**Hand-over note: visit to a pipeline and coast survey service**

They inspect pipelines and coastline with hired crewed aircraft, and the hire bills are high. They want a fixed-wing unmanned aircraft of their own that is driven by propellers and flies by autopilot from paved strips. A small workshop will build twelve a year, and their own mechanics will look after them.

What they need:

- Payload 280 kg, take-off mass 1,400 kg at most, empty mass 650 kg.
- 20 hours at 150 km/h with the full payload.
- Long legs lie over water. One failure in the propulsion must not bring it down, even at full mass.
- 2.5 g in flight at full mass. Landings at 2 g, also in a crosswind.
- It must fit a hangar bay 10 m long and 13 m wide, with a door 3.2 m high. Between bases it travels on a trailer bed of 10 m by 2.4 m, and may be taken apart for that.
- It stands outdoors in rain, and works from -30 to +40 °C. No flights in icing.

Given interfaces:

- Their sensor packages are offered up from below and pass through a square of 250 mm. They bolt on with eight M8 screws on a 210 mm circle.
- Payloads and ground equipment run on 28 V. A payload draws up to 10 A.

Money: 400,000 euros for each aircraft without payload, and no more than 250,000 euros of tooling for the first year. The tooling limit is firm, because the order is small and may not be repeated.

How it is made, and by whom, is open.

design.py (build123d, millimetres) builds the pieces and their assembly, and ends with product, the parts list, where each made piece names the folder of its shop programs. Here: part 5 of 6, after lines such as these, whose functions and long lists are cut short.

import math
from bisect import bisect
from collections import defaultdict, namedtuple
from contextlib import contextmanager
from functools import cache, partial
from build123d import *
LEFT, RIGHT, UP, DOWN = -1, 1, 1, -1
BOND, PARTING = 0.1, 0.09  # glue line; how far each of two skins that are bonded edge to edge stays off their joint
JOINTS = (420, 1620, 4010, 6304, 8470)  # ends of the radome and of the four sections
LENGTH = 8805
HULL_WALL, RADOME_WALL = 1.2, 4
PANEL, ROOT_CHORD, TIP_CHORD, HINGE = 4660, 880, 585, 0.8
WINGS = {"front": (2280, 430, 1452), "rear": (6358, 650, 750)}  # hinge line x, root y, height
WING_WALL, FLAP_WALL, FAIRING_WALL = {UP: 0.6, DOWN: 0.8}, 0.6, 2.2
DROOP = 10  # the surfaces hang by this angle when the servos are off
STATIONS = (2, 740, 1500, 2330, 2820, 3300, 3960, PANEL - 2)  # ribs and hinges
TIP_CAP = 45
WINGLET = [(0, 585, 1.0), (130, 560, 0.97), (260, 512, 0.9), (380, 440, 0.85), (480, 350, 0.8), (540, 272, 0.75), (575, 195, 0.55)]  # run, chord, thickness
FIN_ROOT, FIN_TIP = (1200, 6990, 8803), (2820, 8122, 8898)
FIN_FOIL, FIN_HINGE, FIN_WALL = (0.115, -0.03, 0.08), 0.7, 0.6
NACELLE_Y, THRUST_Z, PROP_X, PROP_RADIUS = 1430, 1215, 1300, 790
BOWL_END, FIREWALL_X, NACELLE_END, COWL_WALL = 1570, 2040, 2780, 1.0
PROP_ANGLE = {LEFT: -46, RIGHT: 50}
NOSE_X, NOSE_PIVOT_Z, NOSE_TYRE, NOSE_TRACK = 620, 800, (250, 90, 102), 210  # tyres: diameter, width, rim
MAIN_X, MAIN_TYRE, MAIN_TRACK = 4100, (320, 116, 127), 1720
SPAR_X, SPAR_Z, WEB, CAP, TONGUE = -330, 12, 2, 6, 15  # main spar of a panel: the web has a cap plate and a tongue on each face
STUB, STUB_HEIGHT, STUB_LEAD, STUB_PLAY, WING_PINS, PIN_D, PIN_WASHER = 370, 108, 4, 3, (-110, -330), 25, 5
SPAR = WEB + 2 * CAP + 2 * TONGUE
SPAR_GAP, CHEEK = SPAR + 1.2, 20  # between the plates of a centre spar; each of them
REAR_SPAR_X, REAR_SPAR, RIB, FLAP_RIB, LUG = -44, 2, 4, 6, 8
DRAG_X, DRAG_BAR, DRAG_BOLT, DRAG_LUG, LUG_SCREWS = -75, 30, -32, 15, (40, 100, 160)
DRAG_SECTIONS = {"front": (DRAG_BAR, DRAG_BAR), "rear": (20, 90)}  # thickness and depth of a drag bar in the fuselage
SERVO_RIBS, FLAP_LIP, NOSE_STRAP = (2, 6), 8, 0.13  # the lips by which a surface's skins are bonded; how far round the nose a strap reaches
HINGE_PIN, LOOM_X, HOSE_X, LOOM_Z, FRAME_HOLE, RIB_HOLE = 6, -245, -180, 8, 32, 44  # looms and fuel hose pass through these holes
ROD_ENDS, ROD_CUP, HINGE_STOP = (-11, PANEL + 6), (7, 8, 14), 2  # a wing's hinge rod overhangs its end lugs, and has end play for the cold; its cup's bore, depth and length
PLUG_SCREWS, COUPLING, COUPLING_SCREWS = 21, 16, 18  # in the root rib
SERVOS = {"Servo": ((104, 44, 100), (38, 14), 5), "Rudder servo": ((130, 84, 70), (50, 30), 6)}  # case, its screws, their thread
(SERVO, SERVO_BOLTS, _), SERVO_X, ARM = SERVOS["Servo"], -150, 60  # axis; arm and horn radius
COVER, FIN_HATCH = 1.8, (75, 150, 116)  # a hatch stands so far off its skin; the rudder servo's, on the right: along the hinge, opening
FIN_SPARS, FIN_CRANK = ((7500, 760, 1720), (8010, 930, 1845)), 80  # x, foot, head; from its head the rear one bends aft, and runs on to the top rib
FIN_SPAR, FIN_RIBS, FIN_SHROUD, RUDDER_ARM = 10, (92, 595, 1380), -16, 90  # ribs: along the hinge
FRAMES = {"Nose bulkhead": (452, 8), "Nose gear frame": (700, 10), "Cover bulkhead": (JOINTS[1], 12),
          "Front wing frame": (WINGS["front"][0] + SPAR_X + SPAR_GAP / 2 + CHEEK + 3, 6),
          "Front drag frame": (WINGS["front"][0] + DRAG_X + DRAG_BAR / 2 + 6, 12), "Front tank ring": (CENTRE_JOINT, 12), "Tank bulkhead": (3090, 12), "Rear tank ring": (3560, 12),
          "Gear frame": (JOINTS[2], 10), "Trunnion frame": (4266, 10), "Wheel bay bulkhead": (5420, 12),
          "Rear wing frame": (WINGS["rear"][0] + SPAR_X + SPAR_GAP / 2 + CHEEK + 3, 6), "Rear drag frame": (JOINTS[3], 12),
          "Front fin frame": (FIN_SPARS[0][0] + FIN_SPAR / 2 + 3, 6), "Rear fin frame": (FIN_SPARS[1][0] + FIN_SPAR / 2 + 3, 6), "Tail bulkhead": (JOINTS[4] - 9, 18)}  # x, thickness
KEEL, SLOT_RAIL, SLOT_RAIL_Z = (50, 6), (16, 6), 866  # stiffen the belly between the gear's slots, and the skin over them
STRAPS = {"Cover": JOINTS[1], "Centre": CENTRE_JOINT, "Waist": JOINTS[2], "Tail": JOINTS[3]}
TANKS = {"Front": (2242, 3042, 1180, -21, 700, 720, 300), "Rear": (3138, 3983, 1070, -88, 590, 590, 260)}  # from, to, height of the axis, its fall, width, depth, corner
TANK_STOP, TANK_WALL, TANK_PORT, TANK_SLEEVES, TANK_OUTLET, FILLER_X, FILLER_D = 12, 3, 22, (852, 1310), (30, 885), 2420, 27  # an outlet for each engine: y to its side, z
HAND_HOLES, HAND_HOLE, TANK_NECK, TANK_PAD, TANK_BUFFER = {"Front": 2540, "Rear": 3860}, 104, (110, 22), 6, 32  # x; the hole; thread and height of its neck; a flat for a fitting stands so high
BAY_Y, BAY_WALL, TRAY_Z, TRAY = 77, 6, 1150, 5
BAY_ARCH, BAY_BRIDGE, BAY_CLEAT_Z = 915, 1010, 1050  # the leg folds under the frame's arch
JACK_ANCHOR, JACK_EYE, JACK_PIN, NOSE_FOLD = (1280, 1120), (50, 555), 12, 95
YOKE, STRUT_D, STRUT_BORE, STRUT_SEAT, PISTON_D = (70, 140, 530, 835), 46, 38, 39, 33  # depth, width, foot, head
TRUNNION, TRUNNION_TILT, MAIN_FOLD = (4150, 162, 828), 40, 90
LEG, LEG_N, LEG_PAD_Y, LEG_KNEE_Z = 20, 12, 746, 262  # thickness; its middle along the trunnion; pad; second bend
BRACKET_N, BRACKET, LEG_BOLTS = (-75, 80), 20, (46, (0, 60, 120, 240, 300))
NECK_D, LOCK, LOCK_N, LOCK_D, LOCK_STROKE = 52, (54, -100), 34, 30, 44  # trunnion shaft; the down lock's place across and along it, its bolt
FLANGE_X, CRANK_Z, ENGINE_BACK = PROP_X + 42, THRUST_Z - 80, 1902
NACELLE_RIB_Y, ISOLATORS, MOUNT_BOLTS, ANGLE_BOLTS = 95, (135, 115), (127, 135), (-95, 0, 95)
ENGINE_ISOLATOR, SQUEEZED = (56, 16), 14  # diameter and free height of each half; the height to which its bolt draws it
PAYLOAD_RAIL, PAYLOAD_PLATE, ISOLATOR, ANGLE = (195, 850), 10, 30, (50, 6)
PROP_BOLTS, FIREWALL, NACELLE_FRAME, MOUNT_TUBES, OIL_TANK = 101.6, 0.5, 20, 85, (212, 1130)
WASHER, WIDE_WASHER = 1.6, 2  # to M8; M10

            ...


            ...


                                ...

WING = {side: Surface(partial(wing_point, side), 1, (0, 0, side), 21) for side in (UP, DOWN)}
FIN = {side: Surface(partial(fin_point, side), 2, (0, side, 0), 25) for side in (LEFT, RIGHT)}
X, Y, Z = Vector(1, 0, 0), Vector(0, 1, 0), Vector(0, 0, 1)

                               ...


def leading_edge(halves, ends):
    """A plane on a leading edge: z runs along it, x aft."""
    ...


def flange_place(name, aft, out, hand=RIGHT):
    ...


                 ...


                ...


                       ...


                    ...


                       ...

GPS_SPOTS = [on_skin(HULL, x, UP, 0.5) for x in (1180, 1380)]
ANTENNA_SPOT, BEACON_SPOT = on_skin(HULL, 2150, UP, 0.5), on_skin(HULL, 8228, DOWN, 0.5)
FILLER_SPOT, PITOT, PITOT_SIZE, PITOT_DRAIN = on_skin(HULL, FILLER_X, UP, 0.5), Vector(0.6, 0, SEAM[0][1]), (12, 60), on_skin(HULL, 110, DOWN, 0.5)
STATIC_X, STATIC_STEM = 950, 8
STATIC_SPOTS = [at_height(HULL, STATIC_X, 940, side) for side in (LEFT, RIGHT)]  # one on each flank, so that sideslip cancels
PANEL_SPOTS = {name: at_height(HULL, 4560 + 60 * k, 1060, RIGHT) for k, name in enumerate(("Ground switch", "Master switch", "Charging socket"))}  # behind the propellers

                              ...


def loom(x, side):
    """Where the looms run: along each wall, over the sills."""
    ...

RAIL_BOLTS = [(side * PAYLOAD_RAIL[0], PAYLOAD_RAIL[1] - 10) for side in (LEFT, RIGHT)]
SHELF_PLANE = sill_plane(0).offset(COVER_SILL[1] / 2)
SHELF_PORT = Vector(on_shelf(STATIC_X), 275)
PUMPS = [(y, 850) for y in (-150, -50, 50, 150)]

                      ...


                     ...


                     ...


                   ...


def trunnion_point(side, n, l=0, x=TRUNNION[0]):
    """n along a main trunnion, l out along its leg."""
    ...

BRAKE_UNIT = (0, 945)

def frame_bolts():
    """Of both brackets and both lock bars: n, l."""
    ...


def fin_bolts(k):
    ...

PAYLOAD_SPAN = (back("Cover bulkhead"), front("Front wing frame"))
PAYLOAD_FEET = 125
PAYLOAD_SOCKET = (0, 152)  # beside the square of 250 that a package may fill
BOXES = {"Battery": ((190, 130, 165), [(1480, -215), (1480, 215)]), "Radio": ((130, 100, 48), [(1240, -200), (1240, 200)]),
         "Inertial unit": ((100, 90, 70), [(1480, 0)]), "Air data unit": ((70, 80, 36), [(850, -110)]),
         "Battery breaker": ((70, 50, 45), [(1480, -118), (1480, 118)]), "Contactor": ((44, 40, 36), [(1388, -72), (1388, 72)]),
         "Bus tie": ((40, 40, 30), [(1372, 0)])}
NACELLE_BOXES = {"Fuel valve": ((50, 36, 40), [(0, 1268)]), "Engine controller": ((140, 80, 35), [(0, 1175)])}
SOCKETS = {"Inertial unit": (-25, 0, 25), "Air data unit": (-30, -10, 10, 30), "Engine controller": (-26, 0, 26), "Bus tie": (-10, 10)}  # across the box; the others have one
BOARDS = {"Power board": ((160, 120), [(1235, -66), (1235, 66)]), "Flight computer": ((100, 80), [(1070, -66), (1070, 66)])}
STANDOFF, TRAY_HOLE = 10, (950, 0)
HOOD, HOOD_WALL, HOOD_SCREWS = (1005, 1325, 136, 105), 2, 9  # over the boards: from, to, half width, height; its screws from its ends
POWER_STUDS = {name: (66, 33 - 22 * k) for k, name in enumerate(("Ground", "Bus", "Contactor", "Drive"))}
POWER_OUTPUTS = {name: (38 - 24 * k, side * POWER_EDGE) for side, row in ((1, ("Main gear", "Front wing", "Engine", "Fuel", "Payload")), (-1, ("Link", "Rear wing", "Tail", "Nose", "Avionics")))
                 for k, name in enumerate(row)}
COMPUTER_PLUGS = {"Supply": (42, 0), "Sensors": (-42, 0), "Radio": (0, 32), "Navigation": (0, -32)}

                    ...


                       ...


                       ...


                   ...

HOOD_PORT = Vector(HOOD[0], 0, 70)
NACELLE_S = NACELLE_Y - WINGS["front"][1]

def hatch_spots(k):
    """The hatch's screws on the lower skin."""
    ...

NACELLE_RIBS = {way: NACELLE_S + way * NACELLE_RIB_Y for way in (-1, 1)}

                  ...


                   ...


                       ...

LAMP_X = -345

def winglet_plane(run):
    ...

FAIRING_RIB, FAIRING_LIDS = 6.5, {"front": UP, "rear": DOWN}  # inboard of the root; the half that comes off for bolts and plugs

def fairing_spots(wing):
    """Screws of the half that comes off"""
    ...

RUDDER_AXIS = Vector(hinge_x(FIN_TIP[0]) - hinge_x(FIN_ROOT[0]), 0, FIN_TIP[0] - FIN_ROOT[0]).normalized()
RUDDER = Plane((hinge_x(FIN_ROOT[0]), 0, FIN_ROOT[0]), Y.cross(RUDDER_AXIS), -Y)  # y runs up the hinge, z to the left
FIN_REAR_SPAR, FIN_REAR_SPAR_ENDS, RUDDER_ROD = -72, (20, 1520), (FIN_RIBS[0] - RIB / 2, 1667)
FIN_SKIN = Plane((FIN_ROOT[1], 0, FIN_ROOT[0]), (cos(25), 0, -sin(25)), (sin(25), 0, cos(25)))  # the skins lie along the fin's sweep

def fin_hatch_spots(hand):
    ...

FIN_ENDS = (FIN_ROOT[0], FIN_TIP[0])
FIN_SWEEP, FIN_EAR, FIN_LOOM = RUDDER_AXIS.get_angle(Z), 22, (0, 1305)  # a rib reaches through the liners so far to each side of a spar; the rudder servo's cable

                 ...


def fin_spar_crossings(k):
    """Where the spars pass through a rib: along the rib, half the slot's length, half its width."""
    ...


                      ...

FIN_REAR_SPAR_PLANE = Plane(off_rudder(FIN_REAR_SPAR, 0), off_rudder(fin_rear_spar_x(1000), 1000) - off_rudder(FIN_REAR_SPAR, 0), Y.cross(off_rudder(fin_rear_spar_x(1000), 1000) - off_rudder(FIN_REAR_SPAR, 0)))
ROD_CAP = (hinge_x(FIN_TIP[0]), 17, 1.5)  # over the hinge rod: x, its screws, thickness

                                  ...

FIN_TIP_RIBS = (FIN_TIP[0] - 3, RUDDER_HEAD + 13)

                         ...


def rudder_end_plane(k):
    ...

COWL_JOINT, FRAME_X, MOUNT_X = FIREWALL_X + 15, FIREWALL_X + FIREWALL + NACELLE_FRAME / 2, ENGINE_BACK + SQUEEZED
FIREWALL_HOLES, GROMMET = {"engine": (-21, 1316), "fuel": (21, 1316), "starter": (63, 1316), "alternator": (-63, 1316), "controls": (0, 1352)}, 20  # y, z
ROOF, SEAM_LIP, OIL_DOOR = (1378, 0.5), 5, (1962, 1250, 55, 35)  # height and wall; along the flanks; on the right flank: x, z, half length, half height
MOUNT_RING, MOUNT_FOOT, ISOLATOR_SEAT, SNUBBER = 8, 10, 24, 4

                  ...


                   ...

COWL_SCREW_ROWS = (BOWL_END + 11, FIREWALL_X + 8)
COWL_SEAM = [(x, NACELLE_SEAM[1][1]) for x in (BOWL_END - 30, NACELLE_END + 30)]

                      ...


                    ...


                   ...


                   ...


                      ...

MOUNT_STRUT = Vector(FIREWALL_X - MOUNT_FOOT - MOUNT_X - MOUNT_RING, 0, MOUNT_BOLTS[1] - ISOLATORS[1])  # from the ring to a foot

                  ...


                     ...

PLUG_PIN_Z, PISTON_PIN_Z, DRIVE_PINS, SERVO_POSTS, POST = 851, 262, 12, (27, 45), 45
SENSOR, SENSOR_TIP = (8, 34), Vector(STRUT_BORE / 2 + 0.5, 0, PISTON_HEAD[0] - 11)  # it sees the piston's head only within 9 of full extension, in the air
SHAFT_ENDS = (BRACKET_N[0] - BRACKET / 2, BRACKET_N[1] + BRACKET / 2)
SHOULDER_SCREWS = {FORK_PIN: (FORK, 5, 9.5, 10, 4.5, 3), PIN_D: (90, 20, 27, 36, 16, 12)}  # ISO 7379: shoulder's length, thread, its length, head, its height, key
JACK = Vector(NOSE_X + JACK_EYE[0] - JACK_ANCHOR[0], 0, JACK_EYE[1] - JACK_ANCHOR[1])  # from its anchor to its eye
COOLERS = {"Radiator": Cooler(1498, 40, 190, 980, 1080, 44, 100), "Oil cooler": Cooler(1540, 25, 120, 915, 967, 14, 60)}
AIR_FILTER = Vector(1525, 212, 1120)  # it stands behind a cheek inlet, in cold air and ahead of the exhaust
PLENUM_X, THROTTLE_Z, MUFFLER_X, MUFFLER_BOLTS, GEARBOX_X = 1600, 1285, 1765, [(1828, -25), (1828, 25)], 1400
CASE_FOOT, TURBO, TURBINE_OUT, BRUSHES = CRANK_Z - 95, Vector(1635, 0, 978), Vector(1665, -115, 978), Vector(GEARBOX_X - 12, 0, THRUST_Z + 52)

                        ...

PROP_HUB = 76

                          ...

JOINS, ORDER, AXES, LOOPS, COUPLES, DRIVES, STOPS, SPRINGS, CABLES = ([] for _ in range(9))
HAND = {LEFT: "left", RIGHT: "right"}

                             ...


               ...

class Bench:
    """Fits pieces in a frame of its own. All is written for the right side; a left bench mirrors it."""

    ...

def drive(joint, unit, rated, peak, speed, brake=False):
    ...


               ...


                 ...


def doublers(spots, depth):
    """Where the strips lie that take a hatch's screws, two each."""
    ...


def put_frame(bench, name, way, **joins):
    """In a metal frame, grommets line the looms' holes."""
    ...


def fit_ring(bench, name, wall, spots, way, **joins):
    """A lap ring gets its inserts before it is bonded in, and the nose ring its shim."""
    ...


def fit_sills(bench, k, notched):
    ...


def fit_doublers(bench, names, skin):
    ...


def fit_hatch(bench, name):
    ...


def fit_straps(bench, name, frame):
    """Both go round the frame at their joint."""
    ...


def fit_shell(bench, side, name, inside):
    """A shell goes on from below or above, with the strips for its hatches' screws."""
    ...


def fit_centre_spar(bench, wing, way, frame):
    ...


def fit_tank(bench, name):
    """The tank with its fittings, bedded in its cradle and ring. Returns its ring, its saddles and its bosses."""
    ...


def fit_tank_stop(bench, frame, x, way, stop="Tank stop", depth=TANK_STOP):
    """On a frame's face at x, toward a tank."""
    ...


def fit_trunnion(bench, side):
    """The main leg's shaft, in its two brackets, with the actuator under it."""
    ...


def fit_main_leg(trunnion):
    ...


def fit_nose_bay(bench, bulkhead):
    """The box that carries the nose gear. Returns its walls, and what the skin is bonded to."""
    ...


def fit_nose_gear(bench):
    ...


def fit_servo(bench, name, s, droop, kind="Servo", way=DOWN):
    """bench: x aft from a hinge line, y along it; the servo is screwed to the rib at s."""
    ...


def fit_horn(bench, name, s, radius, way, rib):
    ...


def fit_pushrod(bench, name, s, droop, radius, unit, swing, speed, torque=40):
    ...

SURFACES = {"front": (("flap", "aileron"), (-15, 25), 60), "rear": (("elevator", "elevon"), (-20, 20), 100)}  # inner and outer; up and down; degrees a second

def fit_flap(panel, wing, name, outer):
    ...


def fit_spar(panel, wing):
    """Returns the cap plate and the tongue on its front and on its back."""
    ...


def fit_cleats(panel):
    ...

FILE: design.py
def fit_panel(bench, wing, side):
    x, root, z = WINGS[wing]
    hand, (surfaces, swing, speed) = HAND[side], SURFACES[wing]
    names = [f"{hand} {surface}" for surface in surfaces]
    with bench.mirrored(side).within(at((x, root, z), Z, X)).group(f"{hand} {wing} wing", Y * 400) as panel:
        faces, ribs = fit_spar(panel, wing), defaultdict(list)
        under = lambda way, s: [faces[way][spar_half(s) == SPAR / 2]]
        for k, s in enumerate(STATIONS):
            ribs[k] += panel.put(f"Nose rib {k + 1}", spanwise(min(max(s, 3), PANEL - 3)), -X * 80, glue=under(-1, s))
            ribs[k] += panel.put(f"Hinge rib {k + 1}", spanwise(s), X * 80, glue=under(1, s))
        hangers = [panel.put(f"{name} nacelle rib", spanwise(s), X * 80, glue=under(1, s))[0] for name, s in zip(("Inner", "Outer"), NACELLE_RIBS.values()) if wing == "front"]
        passed = [(s - RIB / 2, ribs[k][1]) for k, s in enumerate(STATIONS) if k and (wing == "front" or k < SERVO_RIBS[1])]
        hung = [(s - 3, rib) for s, rib in zip(NACELLE_RIBS.values(), hangers)]
        for s, rib in passed + hung:
            panel.fit("Rib grommet", at((LOOM_X, s, LOOM_Z), -Y), -Y * 12, press=[rib])
        for s, rib in (passed[0], hung[0]) if hangers else ():
            panel.fit("Loom grommet", at((HOSE_X, s, LOOM_Z), -Y), -Y * 14, press=[rib])
        panel.fit("Root plug", at((LOOM_X, 0, LOOM_Z), -Y, X), -Y * 40)
        if hangers:
            panel.fit("Root coupling", at((HOSE_X, 0, LOOM_Z), -Y, X), -Y * 40)
        panel.screw(3, 8, [(a, -3, b) for a, b in plug_screws() + coupling_screws() * bool(hangers)], -Y)
        lug = panel.put("Drag lug", across(DRAG_X + (DRAG_BAR + DRAG_LUG) / 2), Y * 60)
        rear_spar = panel.put("Rear spar", across(REAR_SPAR_X), X * 80, glue=[ribs[k][1] for k in range(1, len(STATIONS) - 1)] + hangers + lug)
        panel.screw(6, 16, [(REAR_SPAR_X + REAR_SPAR / 2, s, 0) for s in LUG_SCREWS], X)
        if hangers:
            fit_cleats(panel)
        servos = [fit_servo(panel, name, STATIONS[k], DROOP) for name, k in zip(names, SERVO_RIBS)]
        flanges = {name: panel.put(f"{name} spar flange", flange_place(name, X, Z * way), X * 40, glue=rear_spar) for name, way in (("Upper", UP), ("Lower", DOWN))}
        between = {"Nose": [ribs[k][0] for k in range(1, len(STATIONS) - 1)], "Box": [ribs[k][1] for k in range(1, len(STATIONS) - 1)] + hangers}
        edges = ribs[0] + ribs[len(STATIONS) - 1] + rear_spar + faces[-1][:1] + faces[1][:1]
        with panel.group(f"{hand} {wing} upper skin", Z * 160) as aside:
            skin = aside.fit(f"Upper wing skin {hand}", Plane.XY, glue=edges + flanges["Upper"])
            for part, under_it in between.items():
                core = aside.fit(f"{part} core {hand}", Plane.XY, -Z * 80, glue=skin)
                aside.fit(f"{part} liner {hand}", Plane.XY, -Z * 80, glue=core + under_it)
            strap = aside.fit(f"Nose strap {hand}", leading_edge(WING, (0, PANEL)), -Z * 60, glue=skin)
        with panel.group(f"{hand} {wing} lower skin", -Z * 520) as aside:
            lower = aside.fit(f"Lower {wing} wing skin {hand}", Plane.XY, glue=edges + between["Nose"] + between["Box"] + flanges["Lower"] + strap)
            aside.put("Hatch doubler", doublers([spot for k in SERVO_RIBS for spot in hatch_spots(k)], WING_WALL[DOWN] + BOND / 2), Z * 20, glue=lower)
        for k, place in zip(SERVO_RIBS, ("Inner", "Outer")):
            panel.fit(f"{place} hatch {hand}", Plane.XY, -Z * 60)
            panel.skin_screws("Tapping screw", hatch_spots(k), COVER)
        for k, name in enumerate(names):
            fit_flap(panel, wing, name, k)
        panel.fit("Rod cup", at((0, PANEL, 0), Y), Y * 20, glue=ribs[len(STATIONS) - 1][1:])
        panel.fit("Wing hinge rod", at((0, ROD_ENDS[0], 0), Y), -Y * (PANEL + 20))
        for name, k, unit in zip(names, SERVO_RIBS, servos):
            fit_pushrod(panel, name, STATIONS[k], DROOP, ARM, unit, swing, speed)
        tip, ends = panel.within(at((0, PANEL + 0.1, 0), Z, X)), dict(zip(("nose", "tail"), ribs[len(STATIONS) - 1]))
        inner, outer = [], []
        for end, rib in ends.items():
            inner += tip.fit(f"{'Tip cap' if wing == 'front' else 'Inner winglet'} {end} {hand}", Plane.XY, Y * 40, glue=[rib, *inner])
            if wing == "rear":
                outer += tip.fit(f"Outer winglet {end} {hand}", Plane.XY, winglet_plane(WINGLET[-1][0] / 2).y_dir * 40, glue=inner[-1:] + outer)
        if wing == "front":
            tip.fit(f"{'Red' if side == LEFT else 'Green'} tip lamp", at((LAMP_X, TIP_CAP * sin(76), 6), Y), Y * 40, glue=inner[:1])


def fit_wing(bench, wing, bar):
    x, root, z = WINGS[wing]
    for side in (LEFT, RIGHT):
        here = bench.mirrored(side).within(at((x, 0, z), Z, X))
        rib = here.put("Fairing rib", spanwise(root - FAIRING_RIB), Y * 120, glue=bar)
        here.put("Hinge stop", spanwise(root - FAIRING_RIB - 6 - HINGE_STOP / 2), -Y * 20, glue=rib)
        lid, halves = FAIRING_LIDS[wing], {UP: f"Upper {wing} fairing {HAND[side]}", DOWN: f"Lower {wing} fairing {HAND[side]}"}
        here.fit(halves[-lid], Plane.XY, Y * 480, glue=rib)
        fit_panel(bench, wing, side)
        face = SPAR_X - SPAR_GAP / 2 - CHEEK
        for s in WING_PINS:
            path = [-X * 125, -Y * (root + s), -X * 500] if wing == "front" else [-X * 125, -Z * 200]
            here.fit("Pin washer", at((face, root + s, SPAR_Z), -X), path)
            here.fit("Wing pin", at((face - PIN_WASHER + SHOULDER_SCREWS[PIN_D][0], root + s, SPAR_Z), -X), path)
        here.screw(12, 60, [(DRAG_X + DRAG_BAR / 2 + DRAG_LUG, root + DRAG_BOLT, 0)], X, DRAG_SECTIONS[wing][0] + DRAG_LUG)
        here.fit(halves[lid], Plane.XY, Z * lid * 200)
        here.skin_screws("Tapping screw", fairing_spots(wing))


def fit_fin(bench):
    (x, _, head), start = FIN_SPARS[1], fin_rib_plane(0).from_local_coords((fin_spar_crossings(0)[1][0], 0, 0))
    spars = bench.put("Rear fin spar", across(x))
    bench.fit("Loom grommet", at((x - FIN_SPAR / 2, *FIN_LOOM), -X), -X * 14, press=spars)
    bend = Vector(on_crank(0)[0] - x, 0, on_crank(0)[1] - head)
    ribs = bench.put("Fin rib 1", fin_rib_plane(0), [Z * (head - start.Z), bend, RUDDER_AXIS * 850], glue=spars)
    for k in (1, 2):
        ribs += bench.put(f"Fin rib {k + 1}", fin_rib_plane(k), RUDDER_AXIS * (FIN_RIBS[2] - FIN_RIBS[k] + 40), glue=spars)
    spars += bench.put("Front fin spar", across(FIN_SPARS[0][0]), -Z * 300, glue=ribs[:1])
    on_liners = spars + ribs
    ribs += bench.put("Fin rear spar", FIN_REAR_SPAR_PLANE, RUDDER.x_dir * 120, glue=list(ribs))
    aft = FIN_REAR_SPAR_PLANE.z_dir
    flanges = {hand: bench.put("Fin spar flange", flange_place("Fin", aft, Y * hand, hand), aft * 40, glue=ribs[-1:]) for hand in (LEFT, RIGHT)}
    hinge, skins = Bench(RUDDER, LEFT, steps=bench.steps), []
    hinge.put("Hinge stop", spanwise(RUDDER_ROD[0] - 1), -Y * 20, glue=ribs[:1])
    for hand in (RIGHT, LEFT):
        with bench.group(f"{HAND[hand]} fin skin", Y * hand * 160) as aside:
            skins += aside.fit(f"Fin skin {HAND[hand]}", FIN_SKIN, glue=ribs[:2] + ribs[3:] + skins + flanges[hand])
            core = aside.fit(f"Fin core {HAND[hand]}", FIN_SKIN, Y * -hand * 80, glue=skins[-1:])
            aside.fit(f"Fin liner {HAND[hand]}", FIN_SKIN, Y * -hand * 80, glue=core + on_liners)
            aside.put("Hatch doubler", doublers(fin_hatch_spots(hand), FIN_WALL + 1.5 * BOND), Y * -hand * 20, glue=skins[-1:])
        if hand == RIGHT:
            ribs += bench.put("Fin head rib", at((0, 0, FIN_TIP_RIBS[1]), Z, X), -Y * 120, glue=skins)
            ribs += bench.fit("Fin strap", leading_edge(FIN, FIN_ENDS), -Y * 120, glue=skins)
    servo = fit_servo(hinge, "rudder", FIN_RIBS[0], 0, "Rudder servo", UP)
    for hand, name in ((RIGHT, "Fin hatch"), (LEFT, "Fin cover")):
        bench.fit(name, Plane.XY, Y * hand * 40)
        bench.skin_screws("Tapping screw", fin_hatch_spots(hand), COVER)
    with bench.on("rudder").group("rudder", RUDDER.x_dir * 200) as aside:
        rudder = aside.within(RUDDER)
        skin = rudder.fit("Rudder skin right", at((0, 0, 0), -Z, X))
        inside = [rudder.put(f"Rudder rib {k + 1}", spanwise(rudder_rib_start(k) + FLAP_RIB / 2), Z * 100, glue=skin)[0] for k in range(3)]
        inside += [aside.put(f"Rudder {end} rib", rudder_end_plane(k), -Y * 100, glue=skin)[0] for k, end in enumerate(("foot", "head"))]
        fit_horn(Bench(RUDDER, LEFT, "rudder", aside.steps), "Rudder horn", FIN_RIBS[0] + 5, RUDDER_ARM, -Z * 100, inside[:1])
        rudder.fit("Rudder skin left", Plane.XY, Z * 140, glue=inside + skin)
    bench.put("Fin tip rib", at((0, 0, FIN_TIP_RIBS[0]), Z, X), (RUDDER_AXIS + X * 0.1) * 40, glue=skins)
    hinge.fit("Rudder hinge rod", at((0, RUDDER_ROD[1], 0), -Y), Y * 1700)
    bench.put("Rod cap", at((ROD_CAP[0], 0, FIN_TIP[0] + ROD_CAP[2] / 2), Z, X), Z * 20)
    bench.skin_screws("Tapping screw", [(Vector(x, y, FIN_TIP[0]), Z) for x, y in rod_cap_screws()], ROD_CAP[2])
    fit_pushrod(hinge, "rudder", FIN_RIBS[0], 0, RUDDER_ARM, servo, (-25, 25), 60, 120)


def fit_nacelle(side):
    hand = HAND[side]
    pod = Bench(at((0, side * NACELLE_Y, 0), Z, X))
    with pod.group(f"{hand} nacelle back", -Z * 480) as aside:
        back_shell = aside.fit("Nacelle back", Plane.XY)
        aside.put("Hatch doubler", doublers(oil_door_spots(), COWL_WALL + 3 * BOND), -Y * 30, glue=back_shell)
        for way in (LEFT, RIGHT):
            aside.put("Seam lip", at((0, 0, COWL_SEAM[0][1] + BOND + SEAM_LIP / 2), Z * way, X), Y * way * 60, glue=back_shell)
    for way in (LEFT, RIGHT):
        pod.fit("Nacelle angle", at((FRAME_X + NACELLE_FRAME / 2, way * (NACELLE_RIB_Y + 3), CRANK_Z), Z * way, X), -Z * 350)
        pod.screw(8, 25, [(FRAME_X + NACELLE_FRAME / 2 + 27, way * (NACELLE_RIB_Y + 3 + ANGLE[1]), CRANK_Z + h) for h in ANGLE_BOLTS], Y * way, 6 + ANGLE[1])
    with pod.group(f"{hand} nacelle frame", -Z * 550) as aside:
        frame = aside.put("Nacelle frame", across(FRAME_X), glue=back_shell)
        fit_boxes(aside.within(across(FRAME_X + NACELLE_FRAME / 2)), NACELLE_BOXES)
    with pod.group(f"{hand} firewall", -Z * 550) as aside:
        wall = aside.put("Firewall", across(FIREWALL_X + FIREWALL / 2))
        aside.put("Engine bay roof", Plane.XY.offset(ROOF[0]), -X * 20, weld=wall)
        aside.put("Roof bearer", [at((FIREWALL_X, y, ROOF[0] + ROOF[1] / 2), -Y, X) for y, _ in bearer_bolts()], Z * 30)
        aside.skin_screws("Button screw M4x8", [(Vector(x, y, ROOF[0] - ROOF[1] / 2), -Z) for x, y in roof_screws()])
    pod.screw(5, 35, [(FRAME_X + NACELLE_FRAME / 2, y, z) for y, z in bearer_bolts()], X)
    pod.fit("Grommet", [at((FIREWALL_X, y, z), -X) for y, z in FIREWALL_HOLES.values()], -X * 30, press=frame)
    fit_ring(pod, "Cowl ring", COWL_WALL, bowl_spots() + cowl_spots(COWL_SCREW_ROWS[0]), -Z * 550, glue=back_shell)
    with pod.group(f"{hand} engine", -X * 750) as aside:
        with aside.group(f"{hand} engine mount", X * 40) as mount:
            ring = mount.put("Mount ring", at((MOUNT_X + MOUNT_RING / 2, 0, CRANK_Z), X, Y))
            for way in (UP, DOWN):
                strut = Vector(MOUNT_STRUT.X, 0, way * MOUNT_STRUT.Z)
                feet = [at((MOUNT_X + MOUNT_RING, y, CRANK_Z + way * ISOLATORS[1]), strut, Vector(-strut.Z, 0, strut.X) * way) for y in (-MOUNT_TUBES, MOUNT_TUBES)]
                tubes = mount.fit("Mount tube", feet, X * 40, weld=ring)
                mount.put("Mount foot", at((FIREWALL_X - MOUNT_FOOT / 2, 0, CRANK_Z + way * MOUNT_BOLTS[1]), X, Y), X * 40, weld=tubes)
        last = aside.steps.pop()
        flange = at((FLANGE_X, 0, THRUST_Z), -X, (0, cos(PROP_ANGLE[side]), sin(PROP_ANGLE[side])))
        engine = aside.fit("Engine", Plane.XY) + aside.on(f"{hand} propeller").fit("Propeller shaft", flange, "along")
        lugs, rear = four(*ISOLATORS, (0, CRANK_Z)), MOUNT_X + MOUNT_RING + SQUEEZED
        aside.fit("Engine isolator", [at((MOUNT_X, y, z), -X) for y, z in lugs], X * 40)
        aside.steps.append(last)
        for name, x, travel in (("Engine isolator", MOUNT_X + MOUNT_RING, 40), ("Isolator sleeve", ENGINE_BACK, 80), ("Snubbing washer", rear, 20)):
            aside.fit(name, [at((x, y, z), X) for y, z in lugs], X * travel)
        aside.screw(10, 60, [(rear + SNUBBER, y, z) for y, z in lugs], X)
        aside.fit("Air filter", at(AIR_FILTER), Z * 40, clamp=engine[:1])
        spindle = at((PLENUM_X - 30, 0, THROTTLE_Z), Z, X)
        throttle = aside.fit("Throttle", spindle, Z * 120) + aside.on(f"{hand} throttle").fit("Throttle flap", spindle, "along")
        aside.screw(5, 14, [(PLENUM_X - 4, 0, THROTTLE_Z + h) for h in (-38, 38)], -X)
    pod.screw(10, 40, [(FRAME_X + NACELLE_FRAME / 2 + ANGLE[1], y, z) for y, z in mount_bolts()], X)
    pod.fit("Oil tank", at((FIREWALL_X, *OIL_TANK), Z, X), [-Y * 0.1 - Z * 400])
    pod.fit("Washer M6", [at((FRAME_X + NACELLE_FRAME / 2, y, z), X) for y, z in oil_tank_bolts()], X * 10)
    pod.screw(6, 35, [(FRAME_X + NACELLE_FRAME / 2 + WASHER, y, z) for y, z in oil_tank_bolts()], X)
    pod.fit("Muffler", Plane.XY, -Z * 200)
    pod.screw(8, 25, [(x, y, CASE_FOOT - 10) for x, y in MUFFLER_BOLTS], -Z)
    for name, cooler in COOLERS.items():
        pod.fit(name, Plane.XY, -X * 200)
        pod.screw(6, cooler.thickness + 10, [spot - X * cooler.thickness for spot in cooler_bolts(name)], -X)
    end_rib = pod.put("Nacelle end rib", across(NACELLE_END - 6), -Z * 200, glue=back_shell)
    with pod.group(f"{hand} nacelle belly", -Z * 300) as aside:
        fit_doublers(aside, ["Nacelle"], aside.fit("Nacelle belly", Plane.XY, glue=frame + end_rib))
    fit_hatch(pod, "Nacelle")
    pod.fit("Oil door", Plane.XY, Y * 40)
    pod.skin_screws("Tapping screw", oil_door_spots(), COVER)
    pod.fit("Nacelle cone", Plane.XY, X * 40, glue=end_rib)
    pod.fit("Lower cowl", Plane.XY, -Z * 300)
    with pod.group(f"{hand} bowl", -X * 260) as aside:
        bowl = aside.fit("Nose bowl", Plane.XY)
        for name in COOLERS:
            aside.fit(f"{name} duct", Plane.XY, X * 200, glue=bowl)
    pod.skin_screws("Button screw M4x8", bowl_spots() + cowl_spots(COWL_SCREW_ROWS[0]))
    pod.skin_screws("Button screw M4x12", cowl_spots(COWL_SCREW_ROWS[1]))

    prop, mid = pod.on(f"{hand} propeller").within(flange), Z * (FLANGE_X - PROP_X)
    prop.fit("Backplate", Plane.XY, Z * 60)
    hub, blades = prop.fit("Propeller hub", Plane.XY, Z * 60), []
    for name, way in ((f"{hand} blade", Y), (f"{hand} second blade", -Y)):
        blades += prop.on(name).fit("Propeller blade", at(mid, way, Z.cross(way)), "along")
        prop.joint(f"{name} pitch", prop.body, name, mid, way, **({"range": [0, 70]} if way == Y else {}))
    COUPLES.append({"follows": f"{hand} second blade pitch", "drive": f"{hand} blade pitch", "ratio": 1, "between": blades[::-1], "unit": True})
    drive(f"{hand} blade pitch", hub + blades[:1], 60, 90, 5, True)
    prop.screw(8, 90, [(x, y, 4 + PROP_HUB) for x, y in prop_bolts()], Z)
    prop.fit("Spinner", Plane.XY, Z * 220)
    prop.skin_screws("Button screw M4x8", spinner_spots())
    prop.joint(f"{hand} propeller", "airframe", prop.body, mid, Z)
    drive(f"{hand} propeller", engine, 340, 360, 14400)
    pod.joint(f"{hand} throttle", "airframe", f"{hand} throttle", spindle.origin, Y, range=[0, 80])
    drive(f"{hand} throttle", throttle, 4, 6, 90)


def fit_boxes(bench, boxes):
    for name, (_, places) in boxes.items():
        for x, y in places:
            bench.fit(name, at((x, y, 0), Z, X), Z * 40)
    bench.screw(4, 8, [(x, y, 3) for x, y in box_screws(boxes)], Z)


def fit_avionics(bench, walls):
    with bench.within(Plane.XY.offset(TRAY_Z + TRAY)).group("tray", [Z * 10, -X * 40, Z * 400]) as aside:
        tray = aside.put("Tray", Plane.XY.offset(-TRAY / 2), glue=walls)
        aside.fit("Loom grommet", at((*TRAY_HOLE, 0)), Z * 14, press=tray)
        for name, (_, places) in BOARDS.items():
            for x, y in places:
                spot = aside.within(at((x, y, 0), Z, X))
                spot.fit("Board spacer", [at((a, b, 0)) for a, b in board_holes(name)], Z * 20)
                spot.fit(name, Plane.XY.offset(STANDOFF), Z * 40)
                spot.screw(3, 16, [(a, b, STANDOFF + 1.6) for a, b in board_holes(name)], Z)
        hood = aside.fit("Hood", Plane.XY, Z * 120)
        aside.screw(4, 8, [(x, y, 3) for x, y in hood_screws()], Z)
        aside.fit("Loom grommet", at(HOOD_PORT, -X), -X * 14, press=hood)
        fit_boxes(aside, BOXES)


def fit_outside(bench, name, spot, skin):
    return bench.fit(name, at(spot[0] + spot[1] * 0.1, spot[1], Y.cross(spot[1]) * math.copysign(1, spot[1].Z)), spot[1] * 40, glue=skin)

def lay_out():
    """The whole aircraft, as it is put together in its jig. Returns its wheels."""
    jig = Bench()
    wing_frame = put_frame(jig, "Front wing frame", None)
    fit_centre_spar(jig, "front", -Z * 80, wing_frame)
    jig.fit("Fuel pump", [at((back("Front wing frame"), y, z), X, Y) for y, z in PUMPS], X * 40)
    jig.screw(5, 10, [(back("Front wing frame") + 4, y, z + h) for y, z in PUMPS for h in (-28, 28)], X)
    middle = sum(PAYLOAD_SPAN) / 2
    jig.fit("Payload rail", [at((middle, y, PAYLOAD_RAIL[1]), Z, X) for y, _ in RAIL_BOLTS], -X * 40)
    jig.screw(8, 25, [(back("Front wing frame"), y, z) for y, z in RAIL_BOLTS], X)
    bulkhead = put_frame(jig, "Cover bulkhead", -X * 40)
    jig.fit("Washer M8", [at((front("Cover bulkhead"), y, z), -X) for y, z in RAIL_BOLTS], -X * 10)
    jig.screw(8, 30, [(front("Cover bulkhead") - WASHER, y, z) for y, z in RAIL_BOLTS], -X)
    feet = four(PAYLOAD_FEET, PAYLOAD_RAIL[0], (middle, 0))
    jig.fit("Payload isolator", [at((x, y, PAYLOAD_RAIL[1])) for x, y in feet], Z * 40)
    jig.put("Payload plate", at((middle, 0, PAYLOAD_RAIL[1] + ISOLATOR + PAYLOAD_PLATE / 2), Z, X), [Z * 60, Y * 700])
    jig.screw(8, 20, [(x, y, PAYLOAD_RAIL[1] + ISOLATOR + PAYLOAD_PLATE) for x, y in feet], Z)
    socket = jig.within(at((middle + PAYLOAD_SOCKET[0], PAYLOAD_SOCKET[1], PAYLOAD_RAIL[1] + ISOLATOR), -Z, X))
    socket.fit("Payload socket", Plane.XY, Z * 40)
    socket.screw(3, 8, [(x, y, 3) for x, y in four(PLUG_SCREWS, PLUG_SCREWS)], Z)

    drag_frames = {"front": put_frame(jig, "Front drag frame", X * 40)}
    fit_tank_stop(jig, drag_frames["front"], back("Front drag frame"), 1, depth=0)
    front_ring, front_feet, bosses = fit_tank(jig, "Front")
    foot = filler_port().offset(5)
    hose = jig.fit("Filler hose", foot, foot.z_dir * 30, press=bosses[-1:])
    for h in (4, filler_hose_length() - 13):  # the upper one is tightened through the hatch
        jig.fit("Hose clip", at(foot.origin + foot.z_dir * h, foot.z_dir, Y), foot.z_dir * 140, clamp=hose)
    sleeves = [jig.fit("Tank sleeve", at((TANKS["Front"][1] + 5, 0, z), X), X * 40, press=[boss])[0] for z, boss in zip(TANK_SLEEVES, bosses)]
    for x in (TANKS["Front"][1] + 9, TANKS["Rear"][0] - 18):
        for z, sleeve in zip(TANK_SLEEVES, sleeves):
            jig.fit("Hose clip", at((x, 0, z), X, Y), X * 100, clamp=[sleeve])
    with jig.group("tank bulkhead", X * 120) as aside:
        middle = put_frame(aside, "Tank bulkhead", None)
        for way, x in ((-1, front("Tank bulkhead")), (1, back("Tank bulkhead"))):
            fit_tank_stop(aside, middle, x, way, "Tank buffer", TANK_BUFFER)
    rear_ring, rear_feet, bosses = fit_tank(jig, "Rear")
    JOINS.extend([sleeve, boss, "press"] for sleeve, boss in zip(sleeves, bosses))
    with jig.group("gear box", X * 100) as aside:
        gear_frame = put_frame(aside, "Gear frame", None)
        trunnions = [fit_trunnion(aside, side) for side in (LEFT, RIGHT)]
        trunnion_frame = put_frame(aside, "Trunnion frame", X * 40)
        for x, out in ((front("Gear frame"), -X), (back("Trunnion frame"), X)):
            aside.screw(10, 30, [trunnion_point(side, n, l, x) for side in (LEFT, RIGHT) for n, l in frame_bolts()], out)
        fit_tank_stop(aside, gear_frame, front("Gear frame"), -1)
        aside.fit("Brake unit", at((back("Trunnion frame"), *BRAKE_UNIT), X, Y), X * 40)
        aside.screw(5, 14, [(back("Trunnion frame") + 4, BRAKE_UNIT[0] + y, BRAKE_UNIT[1]) for y in (-60, 60)], X)
    ahead, behind = wing_frame + drag_frames["front"], middle + rear_ring
    sills = fit_sills(jig, 1, ahead + front_ring + behind)
    bay_bulkhead, rear_frame, drag_frames["rear"] = (put_frame(jig, name, X * 40) for name in ("Wheel bay bulkhead", "Rear wing frame", "Rear drag frame"))
    walls, nose = fit_nose_bay(jig, bulkhead)
    straps = [fit_straps(jig, name, frame) for name, frame in zip(STRAPS, (bulkhead, front_ring, gear_frame, drag_frames["rear"]))]
    notched = trunnion_frame + bay_bulkhead + rear_frame
    bonded = {"wing bay": ahead + sills, "centre": behind + sills, "waist": notched + fit_sills(jig, 2, notched)}  # to both shells of a section
    laps = lambda side, k: [strap for pair in straps[k:k + 2] for strap in pair[side]]
    stiffeners = jig.put("Keel", spanwise(0), -Z * 100, glue=notched[:2])
    for side in (LEFT, RIGHT):
        stiffeners += jig.mirrored(side).put("Slot rail", Plane.XY.offset(SLOT_RAIL_Z), Y * 60, glue=notched[:2])
    fit_shell(jig, DOWN, "wing bay", bonded["wing bay"] + laps(DOWN, 0) + front_feet[:1])
    fit_shell(jig, DOWN, "centre", bonded["centre"] + laps(DOWN, 1) + front_feet[1:] + rear_feet)
    fit_shell(jig, DOWN, "waist", bonded["waist"] + laps(DOWN, 2) + stiffeners)
    fit_centre_spar(jig, "rear", X * 1200, rear_frame)
    _, root, z = WINGS["rear"]
    bars = {"rear": jig.put("Rear drag bar", at((front("Rear drag frame") - DRAG_SECTIONS["rear"][0] / 2, 0, z), X, Y), Y * (2 * root + 100))}
    jig.fit("Washer M10", [at((back("Rear drag frame"), y, h), X) for y, h in drag_screws(z)], X * 10)
    jig.screw(10, 30, [(back("Rear drag frame") + WIDE_WASHER, y, h) for y, h in drag_screws(z)], X)
    wheels = [fit_main_leg(trunnion) for trunnion in trunnions]

    notched = put_frame(jig, "Front fin frame", X * 40) + put_frame(jig, "Rear fin frame", X * 40)
    tail = jig.fit("Tail bulkhead", Plane.XY, X * 40)
    bonded["tail"] = notched + tail + fit_sills(jig, 3, notched)

    chin = fit_shell(jig, DOWN, "forward", straps[0][DOWN] + nose)
    for point, out in STATIC_SPOTS:
        jig.fit("Static port", at(point + out * BOND, out), out * 40, glue=chin)
    fit_ring(jig, "Nose ring", RADOME_WALL, radome_spots() + cover_end_spots(), [Z * 85, -X * 15, Z * 500], glue=chin)
    wheels += fit_nose_gear(jig)

    shells = {name: fit_shell(jig, UP, name, inside + laps(UP, k)) for k, (name, inside) in enumerate(bonded.items())}
    jig.fit("Tail cone", Plane.XY, X * 40, glue=tail)
    with jig.group("fin", Z * 500) as fin:
        fit_fin(fin)
    for k, (x, *_) in enumerate(FIN_SPARS):
        jig.screw(8, 30, [(x - FIN_SPAR / 2, y, z) for y, z in fin_bolts(k)], -X, FIN_SPAR + 6)
    fit_shell(jig, DOWN, "tail", bonded["tail"] + laps(DOWN, 3))
    x, root, z = WINGS["front"]
    bars["front"] = jig.put("Front drag bar", at((x + DRAG_X, 0, z), Y, X), Y * (2 * root + 100), glue=drag_frames["front"])
    for wing in WINGS:
        fit_wing(jig, wing, bars[wing])
    for side in (LEFT, RIGHT):
        fit_nacelle(side)

    fit_avionics(jig, walls)
    lid = jig.fit("Forward cover", Plane.XY, [-X * 80, Z * 700])
    with jig.group("radome", -X * 80) as aside:
        radome = aside.fit("Radome", Plane.XY)
        aside.fit("Pitot head", at(PITOT, X), -X * 70, glue=radome)
    jig.skin_screws("Button screw M4x12", cover_spots(LEFT) + cover_spots(RIGHT))
    jig.skin_screws("Button screw M4x10", radome_spots() + cover_end_spots())
    for spot in GPS_SPOTS:
        fit_outside(jig, "Satellite antenna", spot, lid)
    fit_outside(jig, "Blade antenna", ANTENNA_SPOT, shells["wing bay"])
    JOINS.append([*fit_outside(jig, "Filler", FILLER_SPOT, shells["wing bay"]), *hose, "press"])
    fit_outside(jig, "Beacon", BEACON_SPOT, ["Lower tail shell-1"])
    for name in (name for side in (UP, DOWN) for name in hatches_in(side, 0, LENGTH)):
        fit_hatch(jig, name)
    return wheels


# ---------------------------------------------------------------- looms and hoses, written for the right side
def cable(side, d, *stops, finish="black rubber"):
    """Through stops (point, direction) on the airframe, or (point, direction, body)."""
    flip = Bench(side=side)
    CABLES.append({"d": d, "finish": finish, "through": [[(*body, "airframe")[0], listed(flip.point(p)), listed(flip.way(way).normalized())] for p, way, *body in stops]})


DECK = TRAY_Z + TRAY


def on_board(name, spot, side): return Vector(*BOARDS[name][1][-1], DECK + STANDOFF + 12) + Vector(spot[0], spot[1] * side)
def on_box(name, socket=0): return Vector(*BOXES[name][1][-1], DECK + BOXES[name][0][2] + 10) + Y * socket
def lane(k, count, r): return polar(r, 360 * k / count)  # of a cable in a bundle


def arch(start, end, height):
    """From one socket over to another."""
    top = (start + end) / 2
    return [(start, Z), (Vector(top.X, top.Y, max(start.Z, end.Z) + height), Vector(end.X - start.X, end.Y - start.Y, 0)), (end, -Z)]


def out_aft(start, k=0):
    """From a board through the hood's window."""
    y, z = min(start.Y, 108), DECK + 58 + 10 * (k % 3)
    return [(start, Z), *([((start.X + 50, y, z), X)] if start.X < HOOD[1] - 90 else []), ((HOOD[1] + 8, y, z), X)]


def out_ahead(start, k):
    """From a board through the hood's grommet."""
    a, b = lane(k, 5, 8)
    return [(start, Z), *(((x, a, DECK + HOOD_PORT.Z + b), -X) for x in (max(HOOD[0] + 9, start.X - 60), HOOD[0] - 3))]


def to_wing_frame(k):
    """Over the tray and through the top of the payload bay."""
    y, z = 62 + 14 * (k % 4), 1280 + 16 * (k // 4)
    return [((JOINTS[1] - 40, y, z), X), ((JOINTS[1] + 10, y, z), X), ((FRAMES["Front wing frame"][0], y + 110, z), X)]


def in_wing(wing, k, *spans):
    (x, root, z), (a, b) = WINGS[wing], lane(k, 6, 12.5)
    return [((x + LOOM_X + a, root + s, z + LOOM_Z + b), Y) for s in spans]


def to_plug(wing, k):
    """Inside the fuselage, as far as the connector at a wing's root."""
    bend = ((2045 + 8 * k, 250, 1385), Vector(-0.1, 0.6, 1)) if wing == "front" else ((6135, 185, 830), Vector(0, -0.3, -1))
    return [bend, *in_wing(wing, k, -85 if wing == "front" else -420, -36)]


def along_wing(wing, k, end):
    """From the connector through the ribs as far as end."""
    return in_wing(wing, k, *(s for s in sorted([22, *STATIONS[1:], *(NACELLE_RIBS.values() if wing == "front" else ())]) if s < end))


def to_servo(wing, k, station):
    (x, root, z), s = WINGS[wing], STATIONS[station] - RIB / 2 - 70
    return [*along_wing(wing, k, s), *in_wing(wing, k, s - 70), ((x + SERVO_X - SERVO[0] / 2 - 8, root + s, z), X)]


def along_wall(k, last):
    """Out to the wall and aft through the frames' holes, as far as the frame last; seven lanes lie round two more."""
    a, b = lane(k, 7, 9.5) if k < 7 else lane(k, 2, 2.6)
    holes = [loom(x, RIGHT) + Vector(0, a, b) for x, _ in FRAMES.values() if JOINTS[1] <= x <= FRAMES[last][0]]
    over = [((1362, 170, 1228 + 4 * k), Y), ((1385, 325 + a, 1230 + b), Vector(1, 0.6, -0.4))]
    return over + [(p, (loom(p.X + 20, RIGHT) - loom(p.X - 20, RIGHT))) for p in holes]


def lay_nacelle(side):
    """Both nacelles are fitted out alike; what comes down from the wing is mirrored."""
    here = lambda x, y, z: Vector(x, side * NACELLE_Y + y, z)
    mirrored = lambda x, y, z: Vector(x, NACELLE_Y + y * side, z)
    (x, root, z), face = WINGS["front"], FRAME_X + NACELLE_FRAME / 2
    down = lambda dx, y: (mirrored(x - 165 + dx, y, z - 50), -Z)
    forward = lambda place, hole, dy=0: [(place(a, FIREWALL_HOLES[hole][0] + dy, FIREWALL_HOLES[hole][1]), -X) for a in (face + 8, FIREWALL_X - 8, 1845)]
    socket = lambda place, name, h=0: place(face + box_size(name)[2] + 10, 0, NACELLE_BOXES[name][1][0][1] + h)
    controller, valve = [socket(here, "Engine controller", h) for h in SOCKETS["Engine controller"]], socket(here, "Fuel valve")
    cable(side, 7, *along_wing("front", 0, NACELLE_S), down(25, 0), (mirrored(2170, 0, 1260), -Z), (socket(mirrored, "Engine controller", SOCKETS["Engine controller"][2]), -X))
    for k, hole in ((1, "alternator"), (5, "starter")):
        cable(side, 10, *along_wing("front", k, NACELLE_S), down(8, FIREWALL_HOLES[hole][0] / 3), *forward(mirrored, hole), finish="red rubber")
    hose = [((x + HOSE_X, root + s, z + LOOM_Z), Y) for s in (24, STATIONS[1], NACELLE_RIBS[-1] + 5)]
    cable(side, 10, *hose, down(20, 16), (mirrored(2120, 66, 1295), Vector(-0.4, 0, -1)), (mirrored(face + 25, 25, valve.Z), Y * -side))
    run = partial(cable, RIGHT)
    run(10, (here(face + 30, 12, valve.Z + 18), Z), *forward(here, "fuel"))
    run(4, (controller[2], X), (here(2140, 0, 1235), Z), (valve, -X))
    run(9, (controller[1], X), (here(2165, -30, 1250), Z), *forward(here, "engine"))
    loop = [(controller[0], X), (here(2195, -20, 1240), Z), (here(2130, -12, 1340), Vector(-1, 0.1, 0.3))]
    run(5, *loop, *forward(here, "controls", 3), (here(1630, 45, 1348), -X), (here(PLENUM_X - 30, 56, THROTTLE_Z + 24), -Z))
    run(5, *loop, *forward(here, "controls", -3), (here(1560, -3, 1345), -X), (here(1430, 0, 1315), Vector(-1, 0, -0.2)), (here(*(BRUSHES + Z * 10)), -Z))
    run(5, *((here(a, 0, THRUST_Z), -X, f"{HAND[side]} propeller") for a in (BRUSHES.X, FLANGE_X - 11)))
    radiator, oil_cooler = COOLERS.values()
    for way in (LEFT, RIGHT):
        run(16, (here(radiator.back, way * 163, 1045), X), (here(1572, way * 160, 1085), Vector(0.6, -way * 0.5, 0.4)), (here(1586, way * 80, 1100), Y * -way))  # coolant
    run(12, (here(oil_cooler.back, -25, 945), X), (here(1576, -25, 985), Z), (here(1570, -25, CASE_FOOT), Z))  # oil: cooler to pump
    run(12, (here(FIREWALL_X - 55, OIL_TANK[0], OIL_TANK[1] - 100), -Z), (here(1920, 228, 992), -X), (here(1720, 236, 975), Vector(-1, -0.2, -0.2)),
        (here(1620, 160, 932), Vector(-1, -1.2, -0.1)), (here(oil_cooler.back, 95, 941), -X))  # tank to cooler, along the flank that has no tailpipe
    run(12, (here(1830, 45, 1270), X), (here(1925, 130, 1305), Vector(1, 1, 0)), (here(FIREWALL_X - 55, OIL_TANK[0] - 28, OIL_TANK[1] + 100), -Z))  # return


def lay_cables():
    output = lambda name, side: on_board("Power board", POWER_OUTPUTS[name], side)
    branch = lambda name, side, k=0: out_aft(output(name, side), k)
    for side, hand in HAND.items():
        run, red = partial(cable, side), partial(cable, side, 10, finish="red rubber")
        stud = lambda name: out_aft(on_board("Power board", POWER_STUDS[name], side))
        computer = lambda name: on_board("Flight computer", COMPUTER_PLUGS[name], side)
        breaker, contactor = on_box("Battery breaker"), on_box("Contactor")
        red(*arch(on_box("Battery"), breaker, 45))
        red(*stud("Bus"), ((1420, 100, 1255), X), (breaker, -Z))
        for name in ("Contactor", "Drive"):
            red(*stud(name), (contactor + Vector(-28, 0, 34), X), (contactor, -Z))
        red(*arch(contactor, on_box("Bus tie", SOCKETS["Bus tie"][1]), 32))
        run(10, *stud("Ground"), ((1400, 125, 1340), Z), (on_box("Battery") + Vector(-45, -45, 45), Vector(1, 1, 0)), (on_box("Battery"), -Z))
        for k in (1, 5):  # alternator and starter
            red((breaker, Z), *to_wing_frame(k), *to_plug("front", k))
        run(7, *branch("Engine", side), *to_wing_frame(0), *to_plug("front", 0))
        lay_nacelle(side)
        for k, station in enumerate(SERVO_RIBS, 2):
            run(7, *branch("Front wing", side, k), *to_wing_frame(k), *to_plug("front", k))
            run(7, *branch("Rear wing", side, k), *along_wall(k - 2, "Rear wing frame"), *to_plug("rear", k))
            for wing in WINGS:
                run(7, *to_servo(wing, k, station))
        x, root, z = WINGS["front"]
        run(4, *branch("Front wing", side, 4), *to_wing_frame(4), *to_plug("front", 4))
        run(4, *along_wing("front", 4, PANEL), ((x + LOOM_X - 40, root + PANEL + 14, z + LOOM_Z), -X), ((x + LAMP_X, root + PANEL + 26, z + 6), Vector(-1, 0.3, 0)))
        pump = lambda y, x, z=0: Vector(back("Front wing frame") + x, y, PUMPS[0][1] + z)
        outlet = Vector(TANKS["Front"][0] - 30, *TANK_OUTLET)
        run(10, (outlet, -X), (pump(50, 126), -X))
        run(10, (outlet, -X), ((2165, 75, 867), Y), (pump(150, 126), -X))
        run(10, (pump(150, 90, 20), Z), (pump(200, 110, 350), Z), ((x + HOSE_X, 250, 1385), Vector(0, 0.6, 1)), *(((x + HOSE_X, root + s, z + LOOM_Z), Y) for s in (-85, -36)))
        run(10, *arch(pump(50, 90, 20), pump(150, 90, 20), 50))
        for y in (50, 150):
            run(5, *branch("Fuel", side, 1), *to_wing_frame(6), (pump(y + 30, 60, 300), -Z), (pump(y, 40, 20), -Z))

        actuator = trunnion_point(RIGHT, SHAFT_ENDS[0] - 62, 0, TRUNNION[0] + 46)
        run(7, *branch("Main gear", side), *along_wall(2, "Gear frame"), ((4090, 250, 1045), Vector(0.6, -1, 0)), ((4110, 70, 1040), -Y), ((4190, 30, 900), -Z), ((4225, 45, 760), -Z), (actuator, -X))
        run(5, *branch("Main gear", side, 1), *along_wall(4, "Gear frame"), (trunnion_point(RIGHT, LOCK_N + 170, LOCK[1], TRUNNION[0]), X),
            (trunnion_point(RIGHT, LOCK_N + BRACKET / 2 + 103, LOCK[1], TRUNNION[0] + LOCK[0]), trunnion_point(RIGHT, 0) - trunnion_point(RIGHT, 1)))
        leg = Bench(at(trunnion_point(RIGHT, 0), trunnion_point(RIGHT, 1) - trunnion_point(RIGHT, 0), X))
        on_leg = [(leg.point((92, 10, LEG_N)), leg.way(Y)), (leg.point((8, 340, LEG_N)), leg.way(Y)), (Vector(MAIN_X + 56, 620, 428), Vector(0, cos(51), -sin(51))),
                  (Vector(MAIN_X + 48, 735, 282), Vector(0, 0.4, -1)), (Vector(MAIN_X + 85, LEG_PAD_Y, MAIN_TYRE[0] / 2 + 30), -Z)]
        run(5, ((back("Trunnion frame") + 32, 20, BRAKE_UNIT[1] - 26), -Z), (leg.point((145, -62, LEG_N)), -X), (leg.point((108, -62, LEG_N)), -X), *((p, way, f"{hand} main gear") for p, way in on_leg))
        for k, (spot, d) in enumerate(zip(PANEL_SPOTS.values(), (4, 4, 5)), 6):
            point, out = (Vector(v.X, v.Y * side, v.Z) for v in spot)
            start = [(contactor, Z)] if k == 6 else [(breaker, Z), ((1400, 118, 1228 + 6 * k), -X)]
            run(d, *start, *along_wall(k, "Trunnion frame"), ((4440, 220, 1009 + 6 * k), Vector(1, -0.8, 0)), (point - out * 34, out))

        run(6, *arch(output("Avionics", side), computer("Supply"), 40))
        run(5, *out_aft(computer("Radio"), 2), ((1345, 165, 1275), Vector(-0.5, 1, 0.2)), (on_box("Radio"), -Z))
        run(5, *out_aft(computer("Navigation"), 2), ((1440, 25, 1270), X), (on_box("Inertial unit", 25), -Z))
        air = on_box("Air data unit", SOCKETS["Air data unit"][-1] * side)
        run(5, *out_ahead(computer("Sensors"), 1), ((900, air.Y * side * 0.7, 1245), Vector(-1, -0.7 * side, 0)), ((air.X, air.Y * side, air.Z), -Z))
        run(5, (on_box("Radio"), Z), ((1420, 110, 1440), X), ((JOINTS[1], 40, 1540), X), ((FRAMES["Front wing frame"][0], 10, 1590), X), (ANTENNA_SPOT[0] - Z * 12, Z))

    for d, spot, height in ((6, POWER_OUTPUTS["Link"], 50), (10, POWER_STUDS["Ground"], 62)):  # both CAN buses; the common return
        left = on_board("Power board", spot, LEFT)
        cable(RIGHT, d, *arch(on_board("Power board", spot, RIGHT), Vector(left.X, -left.Y, left.Z), height))
    payload = Vector(sum(PAYLOAD_SPAN) / 2 + PAYLOAD_SOCKET[0], PAYLOAD_SOCKET[1], PAYLOAD_RAIL[1] + ISOLATOR + 22)
    cable(RIGHT, 7, *branch("Payload", RIGHT, 1), *to_wing_frame(7)[:2], (payload + Z * 200, -Z), (payload, -Z))
    for point, normal in GPS_SPOTS:
        cable(RIGHT, 4, (point - normal * 12, -normal), (on_box("Inertial unit") + Vector(-50, 0, 120), Vector(1, 0, -1)), (on_box("Inertial unit"), -Z))
    static, total = (on_box("Air data unit", y) for y in SOCKETS["Air data unit"][1:3])
    over_frames = lambda y: [((FRAMES[name][0], y, BAY_BRIDGE + rise), Vector(1, 0, 0.5)) for name, rise in (("Nose bulkhead", 70), ("Nose gear frame", 190))]
    cable(RIGHT, 5, (PITOT + X * PITOT_SIZE[1], X), *over_frames(-20), (total + Vector(-45, 10, 50), X), (total, -Z), finish="clear")
    cable(RIGHT, 4, (PITOT + Vector(30, 0, -PITOT_SIZE[0] / 2), -Z), PITOT_DRAIN, finish="clear")
    cable(RIGHT, 4, *out_ahead(output("Nose", RIGHT), 4), *((p, -way) for p, way in over_frames(20)[::-1]), (PITOT + Vector(90, 8, 45), Vector(-1, 0, -0.4)), (PITOT + Vector(40, 0, PITOT_SIZE[0] / 2), -Z))
    for side in (LEFT, RIGHT):
        (point, out), port = STATIC_SPOTS[1], SHELF_PLANE.from_local_coords(SHELF_PORT)
        end = Vector(static.X, static.Y * side, static.Z)
        cable(side, 5, (point - out * 20, -out), (port, SHELF_PLANE.z_dir), ((STATIC_X - 30, 240, DECK + 40), Vector(-0.3, -0.5, 1)), (end + Vector(25, 45, 75), Vector(-0.3, -1, 0)), (end, -Z), finish="clear")
    drain, probe = sump_port("Rear"), hand_hole("Rear").offset(TANK_NECK[1])
    sleeve = [((x, 4.3, TANK_SLEEVES[0]), X) for x in (TANKS["Front"][1] - 5, TANKS["Rear"][0] + 5)]  # both hoses pass side by side
    for side in (LEFT, RIGHT):  # each engine draws from the lowest point of both tanks
        cable(side, 8, ((TANKS["Front"][0], *TANK_OUTLET), X), *sleeve, (drain.origin + Vector(0, 25, 18), Vector(1, 0, -0.15)))
    cable(LEFT, 4, *branch("Fuel", LEFT, 2), *along_wall(5, "Rear tank ring"), ((3760, 278, 1195), Vector(0.5, -0.4, 1)), ((3840, 130, 1312), Vector(0.3, -1, 0.3)), (probe.origin + probe.z_dir * 12 + Y * 14, -Y))

    length, _, depth = SERVOS["Rudder servo"][0]
    socket = Bench(RUDDER).point((SERVO_X - length / 2 - 8, FIN_RIBS[0] - RIB / 2 + 30 - depth, 0))
    cable(LEFT, 7, *branch("Tail", LEFT), *along_wall(3, "Front fin frame"), ((7750, 60, 1110), Vector(1, -0.4, 0.3)), ((7850, 0, 1195), Z), ((FIN_SPARS[1][0], *FIN_LOOM), X), (socket, RUDDER.x_dir))
    cable(RIGHT, 4, *branch("Tail", RIGHT), *along_wall(3, "Rear fin frame"), (BEACON_SPOT[0] + Vector(-60, 40, 90), Vector(1, -0.6, -0.3)), (BEACON_SPOT[0] - BEACON_SPOT[1] * 12, BEACON_SPOT[1]))
    cable(RIGHT, 5, *branch("Tail", RIGHT, 1), *along_wall(5, "Trunnion frame"), ((4390, 160, 995), Vector(0, -1, -0.3)), ((back("Trunnion frame") + 32, 48, BRAKE_UNIT[1]), -Y))

    under_tray = lambda side, k, y: [*out_ahead(output("Nose", side), k), *(((TRAY_HOLE[0], y, z), -Z) for z in (DECK + 5, DECK - 14))]
    cable(RIGHT, 7, *under_tray(RIGHT, 0, 8), ((1060, 45, 1085), X), (Vector(JACK_ANCHOR[0], 42, JACK_ANCHOR[1]) + JACK.normalized() * 152, -JACK.normalized(), "jack"))
    to_yoke = [((800, 50, 900), Vector(-1, 0, -0.5)), ((NOSE_X + 60, 50, 880), Vector(-0.3, 0, 1), "nose yoke")]
    cable(LEFT, 6, *under_tray(LEFT, 0, 8), *to_yoke, ((NOSE_X + 35, 25, 1020), -X, "nose yoke"), ((NOSE_X, 10, YOKE[3] + POST + 6 + SERVO[2]), -Z, "nose yoke"))
    cable(LEFT, 5, *under_tray(LEFT, 4, 0), ((790, 40, 920), Vector(-1, 0, -0.5)), ((NOSE_X + 45, 38, 780), -Z, "nose yoke"), ((NOSE_X + 45, 30, 520), -Z, "nose yoke"),
          ((NOSE_X + 60, 26, 330), Vector(0.3, 0, -1), "nose strut"), ((NOSE_X + 95, 12, 285), X, "nose strut"), ((NOSE_X + 122, 0, 350), Z, "nose strut"), (SENSOR_TIP + X * (NOSE_X + SENSOR[1]), -X, "nose strut"))


# ---------------------------------------------------------------- what each piece is
MADE = {
    ("aluminium 7075-T6", "light grey paint"): ["Front wing frame", "Front centre spar", "Gear frame", "Lower bracket", "Upper bracket", "Lock bar",
        "Trunnion frame", "Rear wing frame", "Rear centre spar", "Front fin frame", "Front fin spar", "Rear fin frame", "Rear fin spar", "Bay wall", "Axle block",
        "Nose bulkhead", "Nose gear frame", "Pivot block",
        "Strut collar", "Strut plug", "Torque link", "Jack bracket", "Fin rib 1", "Fin rib 2", "Fin rib 3", "Fin rear spar", "Rudder horn", "Front drag bar",
        "Spar web", "Spar cap", "Tongue", "Hinge rib 1", "Hinge rib 2", "Hinge rib 3", "Hinge rib 4", "Hinge rib 5", "Hinge rib 6", "Hinge rib 7", "Hinge rib 8",
        "Inner nacelle rib", "Outer nacelle rib", "Drag lug", "Rear spar", "Horn", "Rear drag bar", "Rear wing spar cap", "Rear tongue"],
    ("aluminium 6061-T6", "aluminium"): ["Spar block", "Payload rail", "Payload plate", "Centre sill", "Waist sill", "Keel", "Slot rail", "Wheel hub", "Main rim", "Inner main rim",
        "Axle spacer", "Tail sill", "Cover sill left", "Cover sill right", "Servo post", "Servo plate", "Nose rim", "Inner nose rim", "Cleat", "Nacelle angle", "Backplate", "Tray",
        "Roof bearer", "Rod cup"],
